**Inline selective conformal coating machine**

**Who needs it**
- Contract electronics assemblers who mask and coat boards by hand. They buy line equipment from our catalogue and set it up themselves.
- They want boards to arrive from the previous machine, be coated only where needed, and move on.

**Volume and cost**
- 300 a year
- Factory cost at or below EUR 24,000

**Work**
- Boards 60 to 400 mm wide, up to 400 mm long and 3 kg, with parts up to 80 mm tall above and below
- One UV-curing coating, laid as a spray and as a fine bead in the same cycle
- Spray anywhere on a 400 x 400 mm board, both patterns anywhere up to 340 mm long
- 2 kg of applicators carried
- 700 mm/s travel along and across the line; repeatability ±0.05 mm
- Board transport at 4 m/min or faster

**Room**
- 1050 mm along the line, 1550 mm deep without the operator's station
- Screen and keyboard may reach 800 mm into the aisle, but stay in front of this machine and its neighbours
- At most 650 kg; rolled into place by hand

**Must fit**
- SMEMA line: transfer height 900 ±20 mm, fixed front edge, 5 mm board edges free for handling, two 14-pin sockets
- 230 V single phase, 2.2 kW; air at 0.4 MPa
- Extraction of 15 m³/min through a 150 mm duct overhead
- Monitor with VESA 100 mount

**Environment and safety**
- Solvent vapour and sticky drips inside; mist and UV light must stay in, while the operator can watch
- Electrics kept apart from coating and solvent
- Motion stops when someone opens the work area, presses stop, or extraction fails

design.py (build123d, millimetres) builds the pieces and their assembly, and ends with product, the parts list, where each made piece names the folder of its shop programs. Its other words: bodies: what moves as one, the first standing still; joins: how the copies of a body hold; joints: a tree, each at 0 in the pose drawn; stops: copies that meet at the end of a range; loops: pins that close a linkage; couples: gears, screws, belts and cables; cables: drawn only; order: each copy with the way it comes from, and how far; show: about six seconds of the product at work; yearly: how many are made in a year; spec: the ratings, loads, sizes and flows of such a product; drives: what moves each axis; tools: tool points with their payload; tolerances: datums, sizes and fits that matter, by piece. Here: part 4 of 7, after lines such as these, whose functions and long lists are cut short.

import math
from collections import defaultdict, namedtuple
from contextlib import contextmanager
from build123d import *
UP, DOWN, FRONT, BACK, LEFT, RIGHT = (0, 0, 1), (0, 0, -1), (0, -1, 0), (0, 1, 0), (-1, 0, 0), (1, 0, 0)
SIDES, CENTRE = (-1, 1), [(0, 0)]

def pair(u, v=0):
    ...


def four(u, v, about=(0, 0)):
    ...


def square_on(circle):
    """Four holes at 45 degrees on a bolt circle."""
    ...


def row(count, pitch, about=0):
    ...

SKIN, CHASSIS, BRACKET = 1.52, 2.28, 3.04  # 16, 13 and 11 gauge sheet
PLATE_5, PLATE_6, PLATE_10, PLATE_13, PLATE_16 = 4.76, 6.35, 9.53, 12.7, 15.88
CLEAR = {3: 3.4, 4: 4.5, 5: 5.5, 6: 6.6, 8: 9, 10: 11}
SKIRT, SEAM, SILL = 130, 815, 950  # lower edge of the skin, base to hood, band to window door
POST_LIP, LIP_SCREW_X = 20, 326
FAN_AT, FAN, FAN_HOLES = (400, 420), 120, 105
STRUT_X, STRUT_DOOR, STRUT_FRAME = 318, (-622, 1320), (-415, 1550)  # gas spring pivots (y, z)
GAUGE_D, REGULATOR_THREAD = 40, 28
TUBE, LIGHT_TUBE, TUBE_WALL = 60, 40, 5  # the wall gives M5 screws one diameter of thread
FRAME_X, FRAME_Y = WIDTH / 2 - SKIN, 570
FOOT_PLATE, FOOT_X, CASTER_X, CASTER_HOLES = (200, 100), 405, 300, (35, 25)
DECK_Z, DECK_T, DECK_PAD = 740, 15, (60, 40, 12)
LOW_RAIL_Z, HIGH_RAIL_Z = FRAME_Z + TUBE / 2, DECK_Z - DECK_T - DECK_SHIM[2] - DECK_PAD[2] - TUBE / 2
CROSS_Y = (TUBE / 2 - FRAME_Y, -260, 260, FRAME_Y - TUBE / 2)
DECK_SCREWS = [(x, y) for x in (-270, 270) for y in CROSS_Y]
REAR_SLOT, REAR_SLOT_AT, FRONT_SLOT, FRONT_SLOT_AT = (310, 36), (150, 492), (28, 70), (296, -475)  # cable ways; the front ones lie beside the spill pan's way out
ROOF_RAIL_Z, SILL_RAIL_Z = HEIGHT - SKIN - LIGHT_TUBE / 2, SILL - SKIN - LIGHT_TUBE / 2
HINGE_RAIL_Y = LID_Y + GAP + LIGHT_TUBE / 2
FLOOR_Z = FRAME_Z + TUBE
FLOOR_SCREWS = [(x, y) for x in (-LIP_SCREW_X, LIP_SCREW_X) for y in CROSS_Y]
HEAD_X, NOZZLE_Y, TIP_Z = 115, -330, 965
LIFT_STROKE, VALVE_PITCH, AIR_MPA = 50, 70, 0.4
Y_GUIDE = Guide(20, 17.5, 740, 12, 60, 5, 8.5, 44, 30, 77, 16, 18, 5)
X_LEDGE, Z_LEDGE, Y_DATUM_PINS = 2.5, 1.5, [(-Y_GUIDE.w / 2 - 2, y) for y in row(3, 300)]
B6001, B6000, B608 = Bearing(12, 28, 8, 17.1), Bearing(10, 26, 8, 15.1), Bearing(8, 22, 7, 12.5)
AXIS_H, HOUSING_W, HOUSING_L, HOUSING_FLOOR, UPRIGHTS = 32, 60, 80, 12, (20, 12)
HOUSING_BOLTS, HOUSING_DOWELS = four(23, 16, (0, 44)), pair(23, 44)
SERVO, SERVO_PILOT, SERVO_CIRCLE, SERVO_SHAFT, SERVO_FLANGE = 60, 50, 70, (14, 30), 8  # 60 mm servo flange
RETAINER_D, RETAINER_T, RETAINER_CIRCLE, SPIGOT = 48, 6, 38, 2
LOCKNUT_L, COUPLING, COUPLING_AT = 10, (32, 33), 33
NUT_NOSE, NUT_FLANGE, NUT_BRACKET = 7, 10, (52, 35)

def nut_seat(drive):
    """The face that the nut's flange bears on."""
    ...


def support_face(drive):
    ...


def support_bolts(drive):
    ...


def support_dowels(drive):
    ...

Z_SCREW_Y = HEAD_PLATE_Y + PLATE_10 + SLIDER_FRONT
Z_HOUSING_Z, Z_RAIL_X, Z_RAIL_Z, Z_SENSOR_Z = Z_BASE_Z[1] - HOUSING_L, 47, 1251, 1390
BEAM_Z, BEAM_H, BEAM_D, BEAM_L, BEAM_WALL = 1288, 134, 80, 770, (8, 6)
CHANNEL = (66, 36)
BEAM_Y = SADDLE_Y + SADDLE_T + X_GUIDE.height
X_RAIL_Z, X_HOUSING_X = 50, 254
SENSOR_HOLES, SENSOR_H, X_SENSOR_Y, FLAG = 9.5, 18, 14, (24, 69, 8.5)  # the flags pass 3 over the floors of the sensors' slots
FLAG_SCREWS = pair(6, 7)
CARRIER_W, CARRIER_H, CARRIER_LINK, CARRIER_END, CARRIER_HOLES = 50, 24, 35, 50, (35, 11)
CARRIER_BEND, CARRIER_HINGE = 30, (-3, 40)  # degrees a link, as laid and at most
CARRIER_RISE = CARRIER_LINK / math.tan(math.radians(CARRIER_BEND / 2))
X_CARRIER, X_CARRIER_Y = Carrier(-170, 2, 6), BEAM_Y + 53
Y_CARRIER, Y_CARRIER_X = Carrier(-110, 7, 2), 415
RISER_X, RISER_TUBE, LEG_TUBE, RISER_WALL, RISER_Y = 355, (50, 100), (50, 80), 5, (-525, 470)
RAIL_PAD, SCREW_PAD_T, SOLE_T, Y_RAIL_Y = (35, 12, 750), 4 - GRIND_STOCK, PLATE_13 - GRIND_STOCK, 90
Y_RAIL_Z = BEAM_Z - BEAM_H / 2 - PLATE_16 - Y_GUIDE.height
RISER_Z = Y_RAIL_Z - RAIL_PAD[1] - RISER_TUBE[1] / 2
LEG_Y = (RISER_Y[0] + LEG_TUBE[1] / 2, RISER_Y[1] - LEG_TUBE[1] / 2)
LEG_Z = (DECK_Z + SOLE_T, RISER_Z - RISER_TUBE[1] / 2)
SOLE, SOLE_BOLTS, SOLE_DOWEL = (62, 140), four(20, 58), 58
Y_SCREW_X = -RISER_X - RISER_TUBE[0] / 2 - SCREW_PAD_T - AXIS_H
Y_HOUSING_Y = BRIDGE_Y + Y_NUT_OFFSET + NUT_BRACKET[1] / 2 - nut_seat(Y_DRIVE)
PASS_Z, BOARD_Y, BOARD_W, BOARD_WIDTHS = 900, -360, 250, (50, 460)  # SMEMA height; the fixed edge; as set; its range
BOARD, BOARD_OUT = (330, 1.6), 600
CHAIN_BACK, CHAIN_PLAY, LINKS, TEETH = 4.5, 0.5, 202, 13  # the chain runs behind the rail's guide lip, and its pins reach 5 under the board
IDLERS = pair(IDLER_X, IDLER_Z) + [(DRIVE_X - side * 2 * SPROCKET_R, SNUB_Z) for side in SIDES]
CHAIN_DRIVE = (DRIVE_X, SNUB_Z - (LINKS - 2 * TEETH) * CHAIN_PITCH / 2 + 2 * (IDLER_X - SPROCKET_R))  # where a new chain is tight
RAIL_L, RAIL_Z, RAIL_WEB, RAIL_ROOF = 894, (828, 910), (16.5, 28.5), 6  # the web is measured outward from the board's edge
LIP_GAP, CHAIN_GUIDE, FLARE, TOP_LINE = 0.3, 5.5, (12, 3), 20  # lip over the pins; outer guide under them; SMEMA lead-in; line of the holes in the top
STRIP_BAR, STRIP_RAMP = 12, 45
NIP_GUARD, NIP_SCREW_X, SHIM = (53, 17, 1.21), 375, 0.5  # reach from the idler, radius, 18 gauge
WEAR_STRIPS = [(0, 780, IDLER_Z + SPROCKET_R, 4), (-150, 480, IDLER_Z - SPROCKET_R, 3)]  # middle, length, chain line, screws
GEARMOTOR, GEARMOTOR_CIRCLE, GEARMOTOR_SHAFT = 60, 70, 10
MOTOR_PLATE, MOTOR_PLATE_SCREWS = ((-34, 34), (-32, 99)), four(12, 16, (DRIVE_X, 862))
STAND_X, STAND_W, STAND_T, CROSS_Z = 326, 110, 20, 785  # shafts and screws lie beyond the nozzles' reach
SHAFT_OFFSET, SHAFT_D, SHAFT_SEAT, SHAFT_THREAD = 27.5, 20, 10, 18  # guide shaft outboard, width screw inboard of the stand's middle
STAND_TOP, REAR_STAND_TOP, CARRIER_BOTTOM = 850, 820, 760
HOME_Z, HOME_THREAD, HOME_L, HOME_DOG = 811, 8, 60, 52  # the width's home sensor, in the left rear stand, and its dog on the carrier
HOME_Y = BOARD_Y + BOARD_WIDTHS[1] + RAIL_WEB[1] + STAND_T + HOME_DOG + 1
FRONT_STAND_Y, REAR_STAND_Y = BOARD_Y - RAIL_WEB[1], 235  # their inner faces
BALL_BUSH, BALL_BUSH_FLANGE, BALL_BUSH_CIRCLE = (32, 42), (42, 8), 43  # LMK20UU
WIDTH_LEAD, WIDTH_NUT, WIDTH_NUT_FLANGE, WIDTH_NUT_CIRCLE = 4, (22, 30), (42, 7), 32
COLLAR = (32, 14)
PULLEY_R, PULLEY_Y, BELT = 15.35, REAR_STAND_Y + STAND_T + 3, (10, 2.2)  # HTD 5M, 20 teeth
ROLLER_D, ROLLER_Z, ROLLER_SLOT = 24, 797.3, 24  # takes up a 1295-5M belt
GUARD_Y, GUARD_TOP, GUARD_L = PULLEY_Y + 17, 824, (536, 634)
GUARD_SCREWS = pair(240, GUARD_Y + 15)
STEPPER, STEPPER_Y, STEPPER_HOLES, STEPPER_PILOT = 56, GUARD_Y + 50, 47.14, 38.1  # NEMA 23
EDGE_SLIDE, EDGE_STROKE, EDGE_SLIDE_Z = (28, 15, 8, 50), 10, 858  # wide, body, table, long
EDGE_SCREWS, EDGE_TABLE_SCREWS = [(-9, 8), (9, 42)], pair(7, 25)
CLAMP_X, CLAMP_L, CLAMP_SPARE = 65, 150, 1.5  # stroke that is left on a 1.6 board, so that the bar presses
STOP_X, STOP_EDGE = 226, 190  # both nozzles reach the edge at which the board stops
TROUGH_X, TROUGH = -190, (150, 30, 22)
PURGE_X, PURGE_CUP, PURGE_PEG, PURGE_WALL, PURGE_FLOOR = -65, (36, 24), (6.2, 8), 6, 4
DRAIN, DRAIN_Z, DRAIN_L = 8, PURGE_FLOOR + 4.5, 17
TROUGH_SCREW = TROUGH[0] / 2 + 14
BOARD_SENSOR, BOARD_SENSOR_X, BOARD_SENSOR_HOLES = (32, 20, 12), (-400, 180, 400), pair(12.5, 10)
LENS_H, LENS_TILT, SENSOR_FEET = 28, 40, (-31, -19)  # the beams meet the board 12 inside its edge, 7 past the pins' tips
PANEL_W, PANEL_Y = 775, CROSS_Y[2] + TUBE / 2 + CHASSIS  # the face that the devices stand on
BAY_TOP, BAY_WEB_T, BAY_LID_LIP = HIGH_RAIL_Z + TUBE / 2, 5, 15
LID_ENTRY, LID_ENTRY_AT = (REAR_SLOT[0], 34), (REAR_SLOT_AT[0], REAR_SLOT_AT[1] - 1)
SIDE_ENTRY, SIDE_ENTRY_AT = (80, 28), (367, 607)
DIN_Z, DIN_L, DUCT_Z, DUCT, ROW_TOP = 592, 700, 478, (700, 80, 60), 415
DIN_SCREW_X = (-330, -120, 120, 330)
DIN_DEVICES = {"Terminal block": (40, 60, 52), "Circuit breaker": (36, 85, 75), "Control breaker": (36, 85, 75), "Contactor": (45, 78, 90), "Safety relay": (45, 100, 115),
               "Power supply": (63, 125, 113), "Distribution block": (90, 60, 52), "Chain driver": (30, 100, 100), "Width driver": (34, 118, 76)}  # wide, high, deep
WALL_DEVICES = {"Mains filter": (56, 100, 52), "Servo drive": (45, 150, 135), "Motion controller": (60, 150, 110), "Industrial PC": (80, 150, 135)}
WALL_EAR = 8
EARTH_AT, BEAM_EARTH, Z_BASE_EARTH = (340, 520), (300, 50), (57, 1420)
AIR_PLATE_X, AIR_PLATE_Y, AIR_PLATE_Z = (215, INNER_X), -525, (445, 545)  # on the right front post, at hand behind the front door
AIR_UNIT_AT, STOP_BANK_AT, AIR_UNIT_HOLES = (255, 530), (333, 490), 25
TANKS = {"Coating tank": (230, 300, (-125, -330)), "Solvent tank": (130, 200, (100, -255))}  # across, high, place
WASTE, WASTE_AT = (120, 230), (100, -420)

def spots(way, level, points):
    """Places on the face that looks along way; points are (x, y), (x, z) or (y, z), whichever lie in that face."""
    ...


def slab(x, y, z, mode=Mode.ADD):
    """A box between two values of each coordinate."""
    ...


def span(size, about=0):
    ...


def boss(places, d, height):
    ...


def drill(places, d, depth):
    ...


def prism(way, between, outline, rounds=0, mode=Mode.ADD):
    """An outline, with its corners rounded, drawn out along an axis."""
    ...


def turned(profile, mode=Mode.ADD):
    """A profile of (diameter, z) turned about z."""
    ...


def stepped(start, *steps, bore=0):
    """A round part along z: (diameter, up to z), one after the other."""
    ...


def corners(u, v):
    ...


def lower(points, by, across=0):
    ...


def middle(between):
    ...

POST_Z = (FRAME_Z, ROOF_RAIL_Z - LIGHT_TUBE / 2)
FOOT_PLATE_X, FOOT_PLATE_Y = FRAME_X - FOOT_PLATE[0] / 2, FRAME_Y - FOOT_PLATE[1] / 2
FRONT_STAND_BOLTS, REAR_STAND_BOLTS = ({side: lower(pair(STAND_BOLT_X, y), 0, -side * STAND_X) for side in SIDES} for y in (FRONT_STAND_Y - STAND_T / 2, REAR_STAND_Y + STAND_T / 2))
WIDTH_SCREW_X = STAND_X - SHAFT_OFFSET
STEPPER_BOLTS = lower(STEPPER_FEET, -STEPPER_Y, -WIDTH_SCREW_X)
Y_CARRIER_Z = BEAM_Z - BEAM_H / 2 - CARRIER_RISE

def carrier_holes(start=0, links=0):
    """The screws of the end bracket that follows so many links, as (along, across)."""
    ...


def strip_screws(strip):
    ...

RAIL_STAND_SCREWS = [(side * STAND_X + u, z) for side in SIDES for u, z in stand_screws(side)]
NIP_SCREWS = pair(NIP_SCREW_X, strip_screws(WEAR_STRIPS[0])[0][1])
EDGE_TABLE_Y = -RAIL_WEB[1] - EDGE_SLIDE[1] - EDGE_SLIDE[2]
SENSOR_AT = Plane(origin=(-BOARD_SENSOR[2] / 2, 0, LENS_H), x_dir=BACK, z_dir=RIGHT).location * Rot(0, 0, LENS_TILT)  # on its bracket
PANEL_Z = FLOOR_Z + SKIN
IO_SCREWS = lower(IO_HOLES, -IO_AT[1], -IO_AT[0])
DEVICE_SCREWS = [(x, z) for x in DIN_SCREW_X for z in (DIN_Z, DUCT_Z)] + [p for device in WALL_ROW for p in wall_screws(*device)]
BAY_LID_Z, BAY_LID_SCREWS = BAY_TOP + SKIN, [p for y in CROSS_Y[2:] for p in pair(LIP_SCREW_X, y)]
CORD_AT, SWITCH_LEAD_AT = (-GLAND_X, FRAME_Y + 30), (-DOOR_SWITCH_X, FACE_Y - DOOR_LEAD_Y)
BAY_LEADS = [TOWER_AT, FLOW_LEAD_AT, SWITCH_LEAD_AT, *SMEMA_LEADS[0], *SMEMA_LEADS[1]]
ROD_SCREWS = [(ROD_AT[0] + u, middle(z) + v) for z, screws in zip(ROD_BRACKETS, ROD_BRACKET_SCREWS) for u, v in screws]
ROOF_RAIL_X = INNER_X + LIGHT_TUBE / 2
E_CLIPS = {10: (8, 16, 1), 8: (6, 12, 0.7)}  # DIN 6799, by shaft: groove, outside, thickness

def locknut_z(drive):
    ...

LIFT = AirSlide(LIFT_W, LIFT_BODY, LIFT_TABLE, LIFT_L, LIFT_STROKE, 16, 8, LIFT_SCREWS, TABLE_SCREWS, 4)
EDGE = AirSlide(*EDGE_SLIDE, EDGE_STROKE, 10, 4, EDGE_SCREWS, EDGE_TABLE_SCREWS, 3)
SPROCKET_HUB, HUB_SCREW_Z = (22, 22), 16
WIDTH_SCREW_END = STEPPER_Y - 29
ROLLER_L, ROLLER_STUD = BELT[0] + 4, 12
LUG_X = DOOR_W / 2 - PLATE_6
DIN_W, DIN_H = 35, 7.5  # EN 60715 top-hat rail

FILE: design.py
def make_din_device(name):
    """Its clip hooks behind the rail's lips; terminals lie along its top and bottom."""
    w, h, d = DIN_DEVICES[name]
    with BuildPart() as device:
        slab(span(w), (DIN_H, 0.75 * d + DIN_H), span(h))
        slab(span(w), (DIN_H, d), span(0.55 * h))
        for side in SIDES:
            prism(RIGHT, span(w), [(y, side * (DIN_W / 2 + z)) for y, z in [(DIN_H, 0), (DIN_H - 1, 0), (DIN_H - 1, -0.6), (3.5, 0.6), (3.5, 1.8), (DIN_H, 1.8)]])
        drill(spots(BACK, 0.75 * d + DIN_H, [(x, side * 0.39 * h) for x in row(w // 11, 10) for side in SIDES]), 5, 4)
    return device.part


def make_wall_device(name):
    """z = 0 is its top; it hangs by an ear at each end."""
    w, h, d = WALL_DEVICES[name]
    with BuildPart() as device:
        slab(span(w), (0, d), (-h, 0))
        slab(span(w), (0, 3), (-h - 2 * WALL_EAR, 2 * WALL_EAR))
        drill(spots(BACK, 3, [(0, WALL_EAR), (0, -h - WALL_EAR)]), CLEAR[4], 3)
        for z in row(3, h / 3.5, -h / 2):
            slab(span(w / 2), (d - 3, d), span(h / 5, z), Mode.SUBTRACT)  # sockets
    return device.part


def make_wire_duct():
    length, depth, h = DUCT
    with BuildPart() as duct:
        prism(RIGHT, span(length), [(depth, h / 2), (0, h / 2), (0, -h / 2), (depth, -h / 2), (depth, 2 - h / 2), (2, 2 - h / 2), (2, h / 2 - 2), (depth, h / 2 - 2)])
        with Locations(*[(x, 8, 0) for x in row(length // 10 - 1, 10)]):
            Box(8.2, depth, h, align=(Align.CENTER, Align.MIN, Align.CENTER), mode=Mode.SUBTRACT)
        drill(spots(BACK, 2, [(x, 0) for x in DIN_SCREW_X]), CLEAR[4], 2)
    return duct.part


def make_earth_lug():
    with BuildPart() as lug:
        prism(UP, (0, 1), corners(span(10), (-5, 18)), 3)
        boss(spots(BACK, 10, [(0, 3.5)]), 6, 10)
        drill(spots(UP, 1, CENTRE), 5.3, 1)
    return lug.part


def make_air_unit():
    """Filter regulator with gauge and pressure switch, hanging toward -y from its bracket."""
    with BuildPart() as unit:
        slab(span(2 * AIR_UNIT_HOLES + 20), (-3, 0), (-70, 10))
        slab(span(54), (-60, -3), (-75, -35))
        slab((27, 57), (-48, -14), (-72, -38))
        boss(spots(UP, -35, [(0, -33)]), 34, 42)
        boss(spots(DOWN, -75, [(0, -33)]), 44, 85)
        boss(spots(FRONT, -60, [(0, -55)]), 40, 20)
        drill(spots(FRONT, -3, pair(AIR_UNIT_HOLES)), CLEAR[4], 3)
    return unit.part


def make_fan():
    with BuildPart() as fan:
        prism(UP, (0, 25), corners(span(FAN), span(FAN)), 6)
        drill(spots(UP, 25, CENTRE), FAN - 5, 25)
        stepped(0, (42, 25))
        with PolarLocations(0, 7):
            with Locations(Pos(39, 0, 12.5) * Rot(35, 0, 0)):
                Box(42, 22, 1.5)
        drill(spots(UP, 25, four(FAN_HOLES / 2, FAN_HOLES / 2)), 3.3, 25)
    return fan.part


TANK_PORT = 35
TANK_GAUGE, TANK_VENT = (-28, GAUGE_D, 15), (28, 22, 6)  # place, across and height of their heads


def make_tank(name):
    """A pressure pot with a clamped lid, an air inlet and a dip tube. Its own gauge shows what the non-return valve holds in, and a cock lets that out."""
    d, h, _ = TANKS[name]
    with BuildPart() as tank:
        turned([(0, 0), (d - 16, 0), (d, 8), (d, h - 20), (d + 20, h - 20), (d + 20, h), (d - 30, h + 10), (0, h + 10)])
        boss(spots(UP, h + 10, pair(TANK_PORT)), 16, 25)
        boss(spots(UP, h - 2, square_on(d)), 18, 26)
        for y, head, high in (TANK_GAUGE, TANK_VENT):
            boss(spots(UP, h + 10, [(0, y)]), 12, 25 - high)
            boss(spots(UP, h + 35 - high, [(0, y)]), head, high)
    return tank.part


def make_waste_bottle():
    """With a screw cap that takes the drain hose."""
    d, h = WASTE
    with BuildPart() as bottle:
        turned([(0, 0), (d - 12, 0), (d, 6), (d, h - 55), (50, h - 22), (56, h - 22), (56, h), (0, h)])
    return bottle.part


# ================================================================ the work plan: every copy is laid here, in the order in which it is fitted
PLACES, BODIES, STEPS, BODY = defaultdict(list), defaultdict(list, frame=[]), [[]], ["frame"]
JOINS, JOINTS, STOPS, COUPLES, LOOPS, DRIVES, LUGS = [], [], [], [], [], [], {}
HALF_TURN = Rot(0, 0, 180)


def turn_of(place, way=UP):
    """A direction of a placed piece, in the machine."""
    return [round(c, 5) + 0.0 for c in (place * Pos(way)).position - place.position]


def point_of(place, point=(0, 0, 0)):
    return [round(c, 3) for c in (place * Pos(point)).position]


def frame_at(origin, x, z):
    return Plane(origin=origin, x_dir=x, z_dir=z).location


def lay(name, place, body=None):
    PLACES[name].append(place)
    BODIES[body or BODY[-1]].append(f"{name}-{len(PLACES[name])}")
    return BODIES[body or BODY[-1]][-1]


def step(copies, way, travel, **how):
    STEPS[-1].append({"put": list(copies), **(how or {"from": list(way), "travel": travel})})
    return copies


def put(name, place, way=None, travel=40, body=None, **how):
    """Fits one copy, from its own +z side unless a way is given."""
    return step([lay(name, place, body)], way or turn_of(place), travel, **how)[0]


def put_each(name, places, way=None, travel=40, **how):
    """Fits several copies that don't touch each other, from one side."""
    return step([lay(name, place) for place in places], way or turn_of(places[0]), travel, **how)


def put_unit(parts, place, way=None, travel=40, **how):
    """Fits the parts (name, body) of one bought unit together."""
    return step([lay(name, place, body) for name, body in parts], way or turn_of(place), travel, **how)


def screws(name, places, at=Location(), clear=2, then=None, **how):
    """They start clear of their holes; then is their way from there to the outside. On the gantry, the conveyor and the console they are set with medium threadlocker."""
    places, travel = [at * place for place in places], int(name.rpartition("x")[2]) + clear
    put_each(name, places, travel=travel, **({"path": [[travel * c for c in turn_of(places[0])], list(then)]} if then else {}))
    STEPS[-1][-1] |= how


def join(how, piece, *others):
    JOINS.extend([piece, other, how] for other in others)


@contextmanager
def aside(name, way=UP, travel=40, **how):
    """What is fitted inside is built on the bench first, and then goes in as one."""
    STEPS.append([])
    yield
    steps = STEPS.pop()
    STEPS[-1].append({"group": name, "steps": steps})
    step(["@" + name], way, travel, **how)


@contextmanager
def on(body):
    BODY.append(body)
    yield
    BODY.pop()


def joint(name, kind, parent, body, at, axis, travel=None, **more):
    JOINTS.append({"name": name, "type": kind, "on": parent, "moves": body, "at": list(at), "axis": list(axis), **({"range": list(travel)} if travel else {}), **more})


def stops(name, travel, *pairs):
    STOPS.extend({"joint": name, "at": end, "between": list(copies)} for end, copies in zip(travel, pairs) if copies)


def dowels(name, places, depth, into, at=Location()):
    """Pins pressed depth deep into their holes."""
    pins = put_each(name, [at * place * Pos(0, 0, -depth) for place in places], travel=depth + 2)
    join("press", into, *pins)
    return pins


def locating_pins(size, places, depth, into, at=Location()):
    """A round pin fixes the place and a diamond pin only the turn, so the distance of their holes may scatter."""
    first, second = (at * place for place in places)
    across = frame_at(second.position, second.position - first.position, turn_of(second))
    return dowels("Dowel " + size, [first], depth, into) + dowels("Diamond pin " + size, [across], depth, into)

def panel_device(name, place, nut="Panel nut", wall=SKIN):
    """Goes through a panel from outside; a ring nut holds it."""
    copy = put(name, place, travel=50)
    put(nut, place * Pos(0, 0, -wall) * Rot(180, 0, 0), travel=50)
    return copy


def clinch_nuts(places, sheet, name="Clinch nut"):
    join("press", sheet, *put_each(name, places, travel=5))


def earth_point(name, at, out, lead, sheet=None, wall=SKIN, **way):
    """A ring terminal on bare metal, with a stud of its own in a sheet, or else a screw of its own."""
    place = LUGS[name] = frame_at(at, Vector(lead).cross(Vector(out)), out)
    if sheet:
        join("press", sheet, put("Earth stud", place * Pos(0, 0, -wall), turn_of(place, DOWN), 12))
    put("Earth lug", place, travel=12, **way)
    put("Earth nut" if sheet else "Button screw M5x8", place * Pos(0, 0, 1), travel=12, **way)


def fit_tray(name, size, at, **way):
    """Its ends are TIG welded tight; it comes out through the front door."""
    with aside(name.lower(), **way):
        tray = put(name, at)
        join("weld", tray, *[put(name + " end", at * Rot(0, 0, 90 - 90 * side) * Pos(size[0] / 2, 0, 0), (side, 0, 0)) for side in SIDES])
    return tray


def build_frame():
    """MIG fillet welds all round."""
    corner = Pos(FOOT_PLATE_X, -FOOT_PLATE_Y, SKIRT + PLATE_16 / 2)
    plates = [corner, Pos(-FOOT_PLATE_X, -FOOT_PLATE_Y, SKIRT + PLATE_16 / 2) * Rot(0, 180, 0)]
    feet = put_each("Foot plate", plates + [HALF_TURN * plate for plate in plates], UP)
    at = [(1, -1), (-1, -1), (-1, 1), (1, 1)]
    posts = dict(zip(at, put_each("Frame post", [Pos(a * (FRAME_X - TUBE / 2), b * (FRAME_Y - TUBE / 2), middle(POST_Z)) * Rot(0, 0, 90 - 90 * a) for a, b in at], UP)))
    for foot, post in zip(feet, posts.values()):
        join("weld", foot, post)
    levels = []
    for z in (LOW_RAIL_Z, HIGH_RAIL_Z):
        sides = [put("Side rail", Pos(a * (FRAME_X - TUBE / 2), 0, z) * Rot(0, 0, 90 - 90 * a), (a, 0, 0), 70) for a in SIDES]
        levels.append(sides)
        for a, rail in zip(SIDES, sides):
            join("weld", rail, posts[a, -1], posts[a, 1])
        for y in CROSS_Y:
            b, end = (1 if y > 0 else -1), y in (CROSS_Y[0], CROSS_Y[-1])
            rail = put("Cross rail", Pos(0, y, z) * Rot(0, 0, 90 - 90 * b), (0, b, 0) if end else UP, 70)
            join("weld", rail, *([posts[a, b] for a in SIDES] if end else sides))
            if z == HIGH_RAIL_Z:
                join("weld", rail, *put_each("Deck pad", [Pos(x, v, z + TUBE / 2) for x, v in DECK_SCREWS if v == y]))
    for a, rails in zip(SIDES, zip(*levels)):
        join("weld", put("Bay web", Pos(a * (FRAME_X - TUBE / 2), PANEL_Y - CHASSIS / 2, FLOOR_Z), (a, 0, 0), 70), *rails)
    join("weld", posts[1, -1], put("Air plate", Pos(0, AIR_PLATE_Y, 0), LEFT))
    for b in SIDES:
        join("weld", put("Sill rail", Pos(0, b * (FRAME_Y - LIGHT_TUBE / 2), SILL_RAIL_Z) * Rot(0, 0, 90 + 90 * b), (0, b, 0), 70), posts[-1, b], posts[1, b])
    tops = put_each("Roof rail", [Pos(a * ROOF_RAIL_X, 0, ROOF_RAIL_Z) for a in SIDES])
    for a, rail in zip(SIDES, tops):
        join("weld", rail, posts[a, -1], posts[a, 1])
    join("weld", put("Sill rail", Pos(0, FRAME_Y - LIGHT_TUBE / 2, ROOF_RAIL_Z), UP, 50), *tops)
    beam = put("Hinge rail", Pos(0, HINGE_RAIL_Y, ROOF_RAIL_Z), UP, 50)
    join("weld", beam, *tops, *put_each("Strut lug", [Pos(a * (LUG_X + PLATE_6 / 2), *STRUT_FRAME) for a in SIDES], DOWN))

    stems = four(FOOT_X, CROSS_Y[-1])
    put_each("Foot nut", spots(DOWN, SKIRT, stems))
    put_each("Levelling foot", spots(UP, 0, stems), DOWN, 70)
    put_each("Caster", [Pos(x, y, SKIRT) * Rot(0, 0, 180 if x > 0 else 0) for x, y in four(CASTER_X, FOOT_PLATE_Y)], DOWN)
    screws("Cap screw M8x16", spots(DOWN, SKIRT - 4, [p for at in four(CASTER_X, FOOT_PLATE_Y) for p in four(*CASTER_HOLES, at)]))
    put("Floor", Pos(0, 0, FLOOR_Z), FRONT, 1250)
    screws("Button screw M5x8", spots(UP, PANEL_Z, [p for p in FLOOR_SCREWS if p[1] != CROSS_Y[2]]))
    with aside("electrical panel", path=[[0, 60, 0], [0, 0, 560]]):
        panel = put("Electrical panel", Pos(0, PANEL_Y, PANEL_Z))
        join("press", panel, *put_each("Board standoff", spots(BACK, PANEL_Y - CHASSIS, IO_SCREWS), FRONT, 15))
        clinch_nuts(spots(FRONT, PANEL_Y - CHASSIS, DEVICE_SCREWS), panel, "Small clinch nut")
        for hand, place in zip(("Left", "Right"), spots(BACK, PANEL_Y, pair(*SIDE_ENTRY_AT))):
            join("snap", panel, put(hand + " entry", place * Rot(0, 0, 90), travel=10))
        earth_point("panel", (EARTH_AT[0], PANEL_Y, EARTH_AT[1]), BACK, UP, panel, CHASSIS)
    screws("Button screw M5x10", spots(UP, PANEL_Z + CHASSIS, pair(LIP_SCREW_X, CROSS_Y[2])))
    screws("Button screw M5x8", spots(BACK, PANEL_Y, pair(LIP_SCREW_X, HIGH_RAIL_Z)))
    with aside("bay lid", path=[[0, 0, 20], [0, 460, 0]]):
        lid = put("Bay lid", Pos(0, 0, BAY_LID_Z))
        join("snap", lid, put("Lid entry", Pos(*LID_ENTRY_AT, BAY_LID_Z), travel=10), *put_each("Small grommet", spots(UP, BAY_LID_Z, BAY_LEADS), travel=10))
        panel_device("Cable gland", Pos(*CORD_AT, BAY_LID_Z), "Gland nut")
    screws("Button screw M5x8", spots(UP, BAY_LID_Z, BAY_LID_SCREWS))
    put_each("Deck shim", spots(UP, BAY_TOP + DECK_PAD[2], DECK_SCREWS))
    deck = put("Deck", Pos(0, 0, DECK_Z), FRONT, 1200)
    screws("Sunk screw M10x25", spots(UP, DECK_Z, DECK_SCREWS))
    join("snap", deck, put("Deck grommet", Pos(*REAR_SLOT_AT, DECK_Z), travel=20))
    return deck


def fit_bearing(name, place, body, way=None):
    return put_unit([(name + " inner ring", body), (name + " outer ring", None)], place, way, 30)


def fit_air_slide(name, slide, place, body, run_out=0, **more):
    """An air slide table with its two screws, its joint and its drive. It is rated by its pull, which has the rod's area less."""
    push, way = AIR_MPA * math.pi * slide.bore ** 2 / 4, turn_of(place, DOWN)[2]
    travel = sorted((-way * run_out + 0.0, way * (slide.stroke - run_out)))
    case, table = step([lay(name + " body", place), lay(name + " table", place * Pos(0, 0, -run_out), body)], turn_of(place, FRONT), 40)
    screws(f"Cap screw M{slide.size}x{25 if slide is LIFT else 16}", spots(FRONT, slide.size + 0.5 - slide.body, slide.screws), place, **({"aside": {table: [0, 0, -way * run_out]}} if run_out else {}))  # through the table, pushed home
    joint(body, "slide", BODY[-1], body, point_of(place), UP, travel, **more)
    stops(body, travel, (table, case), (table, case))
    DRIVES.append({"joint": body, "by": [case, table], "rated": int(0.75 * push), "peak": int(push), "speed": 200, "brake": False})


def build_rail(side, edge):
    """One conveyor rail with its chain and gearmotor; edge is the y of the board's edge."""
    name, outward, inward, inner = "front" if side < 0 else "rear", (0, side, 0), (0, -side, 0), edge + side * CHAIN_BACK

    def out(u, point):
        return spots(outward, edge + side * u, [point])[0]

    rail = put(name.capitalize() + " rail", Pos(0, edge, PASS_Z))
    for piece, strip in zip(("Wear strip", "Return strip"), WEAR_STRIPS):
        put(piece, Pos(strip[0], inner + side * STRIP_BAR / 2, strip_screws(strip)[0][1]) * Rot(0, 0, 90 + 90 * side), inward)
        screws("Sunk screw M4x20", spots(inward, inner, strip_screws(strip)))
    idlers = [put_unit([("Idler sprocket", f"{name} idler {k}"), ("Idler ring", None)], out(CHAIN_BACK, point), path=[[0, 0, -3], [0, -side * 40, 0]])[0] for k, point in enumerate(IDLERS, 1)]
    put_each("Idler shim", spots(inward, inner, IDLERS[:2]))
    put_each("Strip shim", spots(inward, inner, NIP_SCREWS))
    put_each("Nip guard", [Pos(x, inner - side * (SHIM + NIP_GUARD[2] / 2), z) * Rot(0, 0, 180 * k) for k, (x, z) in enumerate(IDLERS[:2])], inward)
    guard = inner - side * (SHIM + NIP_GUARD[2])
    screws("Button screw M6x20", spots(inward, guard, IDLERS[:2]) + spots(inward, inner, IDLERS[2:]))
    screws("Button screw M4x8", spots(inward, guard, NIP_SCREWS))
    face, drive = RAIL_WEB[1] + PLATE_6, name + " chain"
    with aside(name + " chain drive", path=[[0, 0, -12], [0, side * 60, 0]]):
        put("Motor plate", Pos(CHAIN_DRIVE[0], edge + side * (face - PLATE_6 / 2), CHAIN_DRIVE[1]))
        motor = put_unit([("Gearmotor", None), ("Gearmotor shaft", drive)], out(face, CHAIN_DRIVE))
        screws("Cap screw M5x14", spots(UP, 8, square_on(GEARMOTOR_CIRCLE)), out(face, CHAIN_DRIVE))
        wheel = put("Drive sprocket", out(CHAIN_BACK, CHAIN_DRIVE), inward, body=drive)
        put("Set screw M4x6", out(CHAIN_BACK, CHAIN_DRIVE) * spots(BACK, GEARMOTOR_SHAFT / 2 + 5.5, [(0, HUB_SCREW_Z)])[0], travel=8, body=drive)
    screws("Cap screw M5x16", spots(outward, edge + side * face, MOTOR_PLATE_SCREWS))
    chain = put(name.capitalize() + " chain", Pos(0, inner, PASS_Z), in_place="wound")
    joint(drive, "hinge", BODY[-1], drive, point_of(out(0, CHAIN_DRIVE)), BACK)
    DRIVES.append({"joint": drive, "by": motor, "rated": 3, "peak": 6, "speed": 242, "brake": False})  # 124 mm a turn: 5 m/min
    for k, (idler, point) in enumerate(zip(idlers, IDLERS), 1):
        joint(f"{name} idler {k}", "hinge", BODY[-1], f"{name} idler {k}", point_of(out(0, point)), BACK)
        COUPLES.append({"follows": f"{name} idler {k}", "drive": drive, "between": [idler, wheel], "belt": chain, **({"crossed": True} if k > 2 else {})})
    return rail


def build_conveyor():
    rear_edge = BOARD_Y + BOARD_W
    carrier_y, travel = rear_edge + RAIL_WEB[1], [w - BOARD_W for w in BOARD_WIDTHS]
    hands, collars, bushes, pulleys = dict(zip(SIDES, ("Left", "Right"))), [], [], []

    def along(x, y):
        return spots(BACK, y, [(x, CROSS_Z)])[0]

    def collar(x, y):
        place = along(x, y) * HALF_TURN
        collars.append(put("Shaft collar", place, travel=REAR_STAND_Y + 15 - y))
        put("Set screw M6x6", place * spots(BACK, COLLAR[0] / 2, [(0, COLLAR[1] / 2)])[0], travel=8)

    for side, hand in hands.items():
        shaft_x, screw_x, body = side * (STAND_X + SHAFT_OFFSET), side * WIDTH_SCREW_X, hand.lower() + " width screw"
        with aside(hand.lower() + " front stand", path=[[0, 0, 30], [side * 300, 0, 0]]):
            front = put(hand + " front stand", Pos(side * STAND_X, FRONT_STAND_Y, CROSS_Z))
            join("press", front, fit_bearing("Bearing 6000", along(screw_x, FRONT_STAND_Y - B6000.w), body)[1])
            put("Guide shaft", along(shaft_x, middle((FRONT_STAND_Y, REAR_STAND_Y))))
            screws("Cap screw M8x25", spots(FRONT, FRONT_STAND_Y - STAND_T, [(shaft_x, CROSS_Z)]))
        screws("Cap screw M8x30", spots(DOWN, DECK_Z - DECK_T, FRONT_STAND_BOLTS[side]), clear=80, then=(0, -300, 0))
        collar(shaft_x, carrier_y + travel[0] + STAND_T + BALL_BUSH_FLANGE[1] - BALL_BUSH[1] - COLLAR[1])
        with aside(hand.lower() + " rail carrier", path=[[0, 365, 0], [-side * 120, 0, 0], [0, 750, 0]]), on("rear rail"):
            put(hand + " rail carrier", Pos(side * STAND_X, carrier_y, CROSS_Z))
            bushes.append(put("Ball bush", along(shaft_x, carrier_y + STAND_T)))
            screws("Cap screw M5x16", spots(UP, BALL_BUSH_FLANGE[1], square_on(BALL_BUSH_CIRCLE)), along(shaft_x, carrier_y + STAND_T))
            screw, nut = step([lay("Width screw", along(screw_x, FRONT_STAND_Y), body), lay("Width nut", along(screw_x, carrier_y + STAND_T))], BACK, 350)
            screws("Cap screw M4x16", spots(UP, WIDTH_NUT_FLANGE[1], square_on(WIDTH_NUT_CIRCLE)), along(screw_x, carrier_y + STAND_T))
            if side < 0:
                put("Home dog", spots(BACK, carrier_y + STAND_T, [(-STAND_X, HOME_Z)])[0])
        collar(shaft_x, carrier_y + travel[1] + STAND_T + BALL_BUSH_FLANGE[1])
        with aside(hand.lower() + " rear stand", BACK, 80):
            rear = put(hand + " rear stand", Pos(side * STAND_X, REAR_STAND_Y, CROSS_Z) * HALF_TURN)
            join("press", rear, fit_bearing("Bearing 6000", along(screw_x, REAR_STAND_Y), body, FRONT)[1])
        screws("Cap screw M8x90", spots(UP, REAR_STAND_TOP, REAR_STAND_BOLTS[side]))
        screws("Cap screw M8x25", spots(BACK, REAR_STAND_Y + STAND_T, [(shaft_x, CROSS_Z)]))
        pulleys.append(put("Pulley", along(screw_x, PULLEY_Y), travel=45, body=body))
        put("Set screw M4x6", along(screw_x, PULLEY_Y) * spots(BACK, B6000.bore / 2 + 5.5, [(0, HUB_SCREW_Z + 2)])[0], travel=8, body=body)
        joint(body, "hinge", "frame", body, (screw_x, 0, CROSS_Z), BACK)
    put("Home sensor", spots(BACK, HOME_Y, [(-STAND_X, HOME_Z)])[0], travel=50)
    put("Sensor nut", spots(FRONT, REAR_STAND_Y, [(-STAND_X, HOME_Z)])[0], travel=45)
    put("Sensor nut", spots(BACK, REAR_STAND_Y + STAND_T, [(-STAND_X, HOME_Z)])[0], travel=20)
    belt = put("Width belt", Pos(0, PULLEY_Y + 2, CROSS_Z), in_place="wound")
    coupling = put("Width coupling", along(WIDTH_SCREW_X, WIDTH_SCREW_END - 12), body=body)
    with aside("stepper bracket", travel=90):
        bracket = put("Stepper bracket", Pos(WIDTH_SCREW_X, STEPPER_Y, DECK_Z))
        clinch_nuts(spots(FRONT, STEPPER_Y - BRACKET, four(STEPPER_HOLES / 2, STEPPER_HOLES / 2, (WIDTH_SCREW_X, CROSS_Z))), bracket, "Small clinch nut")
    screws("Button screw M5x10", spots(UP, DECK_Z + BRACKET, STEPPER_BOLTS))
    motor = put_unit([("Stepper", None), ("Stepper shaft", body)], along(WIDTH_SCREW_X, STEPPER_Y))
    screws("Cap screw M4x12", spots(UP, 5, four(STEPPER_HOLES / 2, STEPPER_HOLES / 2)), along(WIDTH_SCREW_X, STEPPER_Y))
    with aside("belt guard", travel=80):
        put("Belt guard", Pos(0, GUARD_Y, DECK_Z))
        roller = put_unit([("Belt roller", "belt roller"), ("Roller stud", None)], spots(BACK, PULLEY_Y, [(0, ROLLER_Z)])[0], path=[[0, -ROLLER_STUD - 1, 0], [0, 0, -60]])[0]
        put("Roller nut", spots(BACK, GUARD_Y + CHASSIS, [(0, ROLLER_Z)])[0], travel=15)
    screws("Button screw M5x10", spots(UP, DECK_Z + CHASSIS, GUARD_SCREWS))
    joint("belt roller", "hinge", "frame", "belt roller", (0, PULLEY_Y, ROLLER_Z), BACK)
    join("clamp", coupling, screw, motor[1])
    joint("width", "slide", "frame", "rear rail", (0, rear_edge, CROSS_Z), BACK, travel, after={"board": BOARD_OUT})
    stops("width", travel, (bushes[0], collars[0]), (bushes[0], collars[1]))
    COUPLES.append({"follows": body, "drive": "width", "ratio": -360 / WIDTH_LEAD, "between": [screw, nut], "unit": True})
    COUPLES.append({"follows": "left width screw", "drive": body, "between": pulleys, "belt": belt})
    COUPLES.append({"follows": "belt roller", "drive": body, "between": [roller, pulleys[1]], "belt": belt, "crossed": True})
    DRIVES.append({"joint": "width", "by": motor, "rated": 400, "peak": 500, "speed": 4.2, "brake": False})  # 1 N m, lead 4, 30% efficient

    with aside("front rail", path=[[0, 30, 0], [0, 0, 120], [0, 200, 0], [920, 0, 0]]):
        rail = build_rail(-1, BOARD_Y)
    screws("Cap screw M6x30", spots(FRONT, FRONT_STAND_Y - STAND_T, RAIL_STAND_SCREWS))
    with on("rear rail"):
        with aside("rear rail", path=[[0, -30, 0], [0, 0, 120], [920, 0, 0]]):
            build_rail(1, rear_edge)
        screws("Cap screw M6x30", spots(BACK, carrier_y + STAND_T, RAIL_STAND_SCREWS))

    board = put("Workpiece", Pos(STOP_EDGE - BOARD[0] / 2, BOARD_Y + BOARD_W / 2, PASS_Z), LEFT, 700, body="board")
    for body, x, finger, spare in (("clamp", CLAMP_X, "Clamp bar", CLAMP_SPARE), ("stop", STOP_X, "Stop finger", 0)):
        fit_air_slide("Edge slide", EDGE, Pos(x, FRONT_STAND_Y, EDGE_SLIDE_Z + EDGE.length) * Rot(0, 180, 0), body, spare, **({"after": {"board": BOARD_OUT}} if spare else {}))
        with on(body):
            put(finger, Pos(x, BOARD_Y, PASS_Z), UP, 50)
            screws("Cap screw M3x8", spots(FRONT, BOARD_Y + EDGE_TABLE_Y - CHASSIS, lower(EDGE_TABLE_SCREWS, -EDGE_SLIDE_Z - spare, -x)))
    joint("board", "slide", "frame", "board", (0, BOARD_Y, PASS_Z), RIGHT, (0, BOARD_OUT), loose=True, after={"clamp": EDGE_STROKE - CLAMP_SPARE, "stop": EDGE_STROKE})
    line = BOARD_Y - TOP_LINE
    for k, at in enumerate(spots(UP, RAIL_Z[1], [(x, line) for x in BOARD_SENSOR_X]), 1):
        with aside(f"board sensor {k}"):
            put("Sensor bracket", at)
            put("Board sensor", at * SENSOR_AT)
            screws("Cap screw M3x16", spots(UP, BOARD_SENSOR[2], BOARD_SENSOR_HOLES), at * SENSOR_AT)
        screws("Cap screw M3x8", spots(UP, CHASSIS, [(x, 0) for x in SENSOR_FEET]), at, then=(-60, 0, 20))
    with aside("soak tray"):
        trough = put("Soak trough", Pos(TROUGH_X, line, RAIL_Z[1] + 3.5))
        ends = [put("Trough end", Pos(TROUGH_X + side * TROUGH[0] / 2, line, RAIL_Z[1]) * Rot(0, 0, 90 - 90 * side), (side, 0, 0)) for side in SIDES]
        join("weld", trough, *ends)  # TIG, tight
    put_each("Thumb screw", spots(UP, RAIL_Z[1] + SKIN, lower(pair(TROUGH_SCREW, line), 0, -TROUGH_X)))
    with aside("purge cup"):
        at = Pos(PURGE_X, line, RAIL_Z[1])
        join("rests", rail, put("Purge cup", at))
        put("Drain nipple", at * spots(FRONT, -PURGE_CUP[0] / 2, [(0, DRAIN_Z)])[0])
    return board


def fit_guide(axis, guide, place, pitch, centre, body):
    """A rail along y of place, and its two blocks about centre."""
    rail = put(axis + " rail", place)
    screws(f"Cap screw M{guide.screw}x{ {5: 20, 4: 16, 3: 10}[guide.screw]}", spots(UP, guide.h - guide.sunk, [(0, y) for y in row(guide.count, guide.pitch)]), place)
    for y in row(2, pitch, centre)[::-1]:
        put(axis + " block", place * Pos(0, y, 0), turn_of(place, FRONT), round(guide.length / 2 + y + guide.block_l), body)
    return rail


def fit_screw_drive(axis, drive, at, base, body, bracket, nut_turn=0, motor_turn=0):
    """Builds one ball screw drive on the bench and screws it to base; bracket() fits what the nut is screwed to."""
    z, out = axis == "Z", turn_of(at, BACK)
    rotor, back = axis.lower() + " screw", turn_of(at, DOWN)
    nut_at, far, length = at * Pos(0, 0, nut_seat(drive)) * Rot(0, 0, nut_turn), support_face(drive), drive.support + 10 - support_face(drive)
    fixed, floating = ("Bearing 708", "Bearing 608") if z else ("Bearing 7001", "Bearing 6000")
    pins = [pin for holes in (HOUSING_DOWELS, support_dowels(drive)) for pin in locating_pins("4x16", spots(BACK, -AXIS_H, holes), 8, base, at)]
    with aside(axis + " drive", out, 80):
        screw, nut = step([lay(axis + " ball screw", at, rotor), lay(axis + " ball nut", nut_at, body)], out, 40)
        with on(body):
            bracket(nut_at, back, length)
            screws(f"Cap screw M{drive.bolt}x20", spots(UP, NUT_FLANGE, square_on(drive.circle)), nut_at)
        with aside(axis + " retainer", turn_of(at), 70):
            ring = put("Z retainer" if z else "Bearing retainer", at)
            near = put("Z bumper" if z else "Bumper", at * Pos(0, 0, -RETAINER_T - drive.bumper[2]), back)
        for k in range(2):
            fit_bearing(fixed, at * Pos(0, 0, SPIGOT + k * drive.fixed.w), rotor)
        put("Z housing" if z else "Drive housing", at, travel=60)
        screws("Cap screw M4x14", spots(DOWN, -RETAINER_T, square_on(RETAINER_CIRCLE)), at)
        put("Z locknut" if z else "Locknut", at * Pos(0, 0, locknut_z(drive)), travel=70, body=rotor)
        coupling = put("Z coupling" if z else "Coupling", at * Pos(0, 0, COUPLING_AT), travel=55, body=rotor)
        flange = at * Pos(0, 0, HOUSING_L) * Rot(0, 0, motor_turn)
        motor = put_unit([("Brake servo" if z else "Servo", None), ("Brake servo shaft" if z else "Servo shaft", rotor)], flange)
        screws("Cap screw M4x16", spots(UP, SERVO_FLANGE, square_on(SERVO_CIRCLE)), flange)
        with aside(axis + " support", back, 60):
            support = put("Z support" if z else "End support", at * Pos(0, 0, far))
            end = put("Z bumper" if z else "Bumper", at * Pos(0, 0, far))
        inner, _ = fit_bearing(floating, at * Pos(0, 0, far - drive.support), rotor, back)
        put(f"E-clip {drive.floating.bore - 2}", at * Pos(0, 0, far - drive.support - E_CLIPS[drive.floating.bore][2]) * Rot(0, 0, -90), out, 15, rotor)
    screws("Cap screw M5x20", spots(BACK, HOUSING_FLOOR - AXIS_H, HOUSING_BOLTS + support_bolts(drive)), at)
    join("glue", ring, near)
    join("glue", support, end)
    join("press", screw, inner)
    join("clamp", coupling, screw, motor[1])
    name = axis.lower()
    joint(rotor, "hinge", BODY[-1], rotor, point_of(at), turn_of(at))
    joint(name, "slide", BODY[-1], body, point_of(nut_at), turn_of(at), drive.travel)
    stops(name, drive.travel, (nut, end), (nut, near))
    COUPLES.append({"follows": rotor, "drive": name, "ratio": -360 / drive.lead, "between": [screw, nut], "unit": True})
    DRIVES.append({"joint": name, "by": motor, "rated": 360, "peak": 1070, "speed": 300 if z else 800, "brake": z})  # 1.27 N m on lead 20, 0.64 N m on lead 10, 90% efficient
    return pins


def fit_sensor(place):
    put("Slot sensor", place)
    screws("Cap screw M3x10", spots(UP, 3, [(0, -SENSOR_HOLES), (0, SENSOR_HOLES)]), place, 25)


def fit_flag(place):
    put("Sensor flag", place)
    screws("Button screw M3x6", spots(UP, SKIN, FLAG_SCREWS), place)


Y_DRIVE_AT = frame_at((Y_SCREW_X, Y_HOUSING_Y, RISER_Z), DOWN, BACK)
X_DRIVE_AT = frame_at((X_HOUSING_X, BEAM_Y + CHANNEL[1] - AXIS_H, BEAM_Z), UP, RIGHT)
Z_DRIVE_AT = frame_at((HEAD_X, Z_SCREW_Y, Z_HOUSING_Z), LEFT, UP)
X_CARRIER_AT = Pos(X_CARRIER.loop, X_CARRIER_Y, BEAM_Z + BEAM_H / 2 + CARRIER_H / 2)
Y_CARRIER_AT = Pos(Y_CARRIER_X, Y_CARRIER.loop, Y_CARRIER_Z + CARRIER_H / 2) * Rot(0, 0, 90)
FOOT_Z = Y_RAIL_Z + Y_GUIDE.height
LOOP_HINGES = 180 // CARRIER_BEND
CARRIERS = {}


def carrier_bends(carrier, travel=0):
    """The angle at each hinge, from the fixed end on. The loop rolls half as far as the axis goes."""
    first = carrier.low - travel / (2 * CARRIER_LINK)
    return [CARRIER_BEND * max(0, min(1, k + 1 - first, first + LOOP_HINGES - k)) for k in range(carrier.low + LOOP_HINGES - 1 + carrier.high)]


def fit_carrier(axis, carrier, at, fixed, moving):
    """Both end brackets are screwed down, and the links are snapped in between them."""
    ends = [(fixed, at * Pos(carrier.low * CARRIER_LINK, 0, 0)), (moving, at * Pos(carrier.high * CARRIER_LINK, 0, CARRIER_RISE))]
    for name, (body, place) in zip(("Carrier fixed end", "Carrier moving end"), ends):
        with on(body):
            put(name, place, travel=15)
            screws("Button screw M4x8", spots(UP, 2 - CARRIER_H / 2, carrier_holes()), place, CARRIER_H)
    links, parent, place, across = [], fixed, ends[0][1] * Rot(0, 180, 0), turn_of(at, BACK)
    for k, bend in enumerate(carrier_bends(carrier)):
        name, place = f"{axis} link {k + 1}", place * Rot(0, bend, 0)
        put("Carrier link", place, body=name, in_place="opened")  # its eyes are sprung over the last link's pins
        # The first hinge is like the others, but its link never bends back, since it lies on metal: it has the range that it uses
        joint(name, "hinge", parent, name, point_of(place), across, [a - bend for a in CARRIER_HINGE] if k else (0, CARRIER_BEND), **({"limp": True} if k else {}))
        links.append((name, place))
        parent, place = name, place * Pos(CARRIER_LINK, 0, 0)
    LOOPS.append({"between": [parent, moving], "at": point_of(place), "axis": across})
    CARRIERS[axis] = (carrier, links)


def build_risers(deck):
    beams = {}
    for side, hand in zip(SIDES, ("Left", "Right")):
        x = side * RISER_X
        dowels("Dowel 8x24", spots(UP, DECK_Z, [(x, y + SOLE_DOWEL) for y in LEG_Y]), 12, deck)
        with aside(hand.lower() + " riser", path=[[0, 0, 20], [0, 28, 0], [0, 0, 210], [0, -1200, 0]]):
            beams[side] = put(hand + " riser beam", Pos(x, middle(RISER_Y), RISER_Z))
            legs = put_each("Riser leg", [Pos(x, y, middle(LEG_Z)) for y in LEG_Y], DOWN)
            for leg, sole in zip(legs, put_each("Riser sole", [Pos(x, y, DECK_Z) for y in LEG_Y], DOWN)):
                join("weld", leg, beams[side], sole)
            pad = put("Rail pad", Pos(x, Y_RAIL_Y, Y_RAIL_Z))
            join("weld", beams[side], pad)
            if side < 0:
                join("weld", beams[side], put("Screw pad", frame_at((Y_SCREW_X + AXIS_H, Y_HOUSING_Y, RISER_Z), UP, LEFT)))
                dowels("Dowel 4x16", spots(UP, Y_RAIL_Z, lower(Y_DATUM_PINS, -Y_RAIL_Y, -x)), RAIL_PAD[1], pad)
        bolts = sorted(((x + u, y + v) for y in LEG_Y for u, v in SOLE_BOLTS), key=lambda p: p[1])
        screws("Cap screw M8x25", spots(UP, LEG_Z[0], bolts[:2]), then=(0, -100, 0))
        screws("Cap screw M8x25", spots(UP, LEG_Z[0], bolts[2:]), then=(side * 150, 0, 0))
    return beams
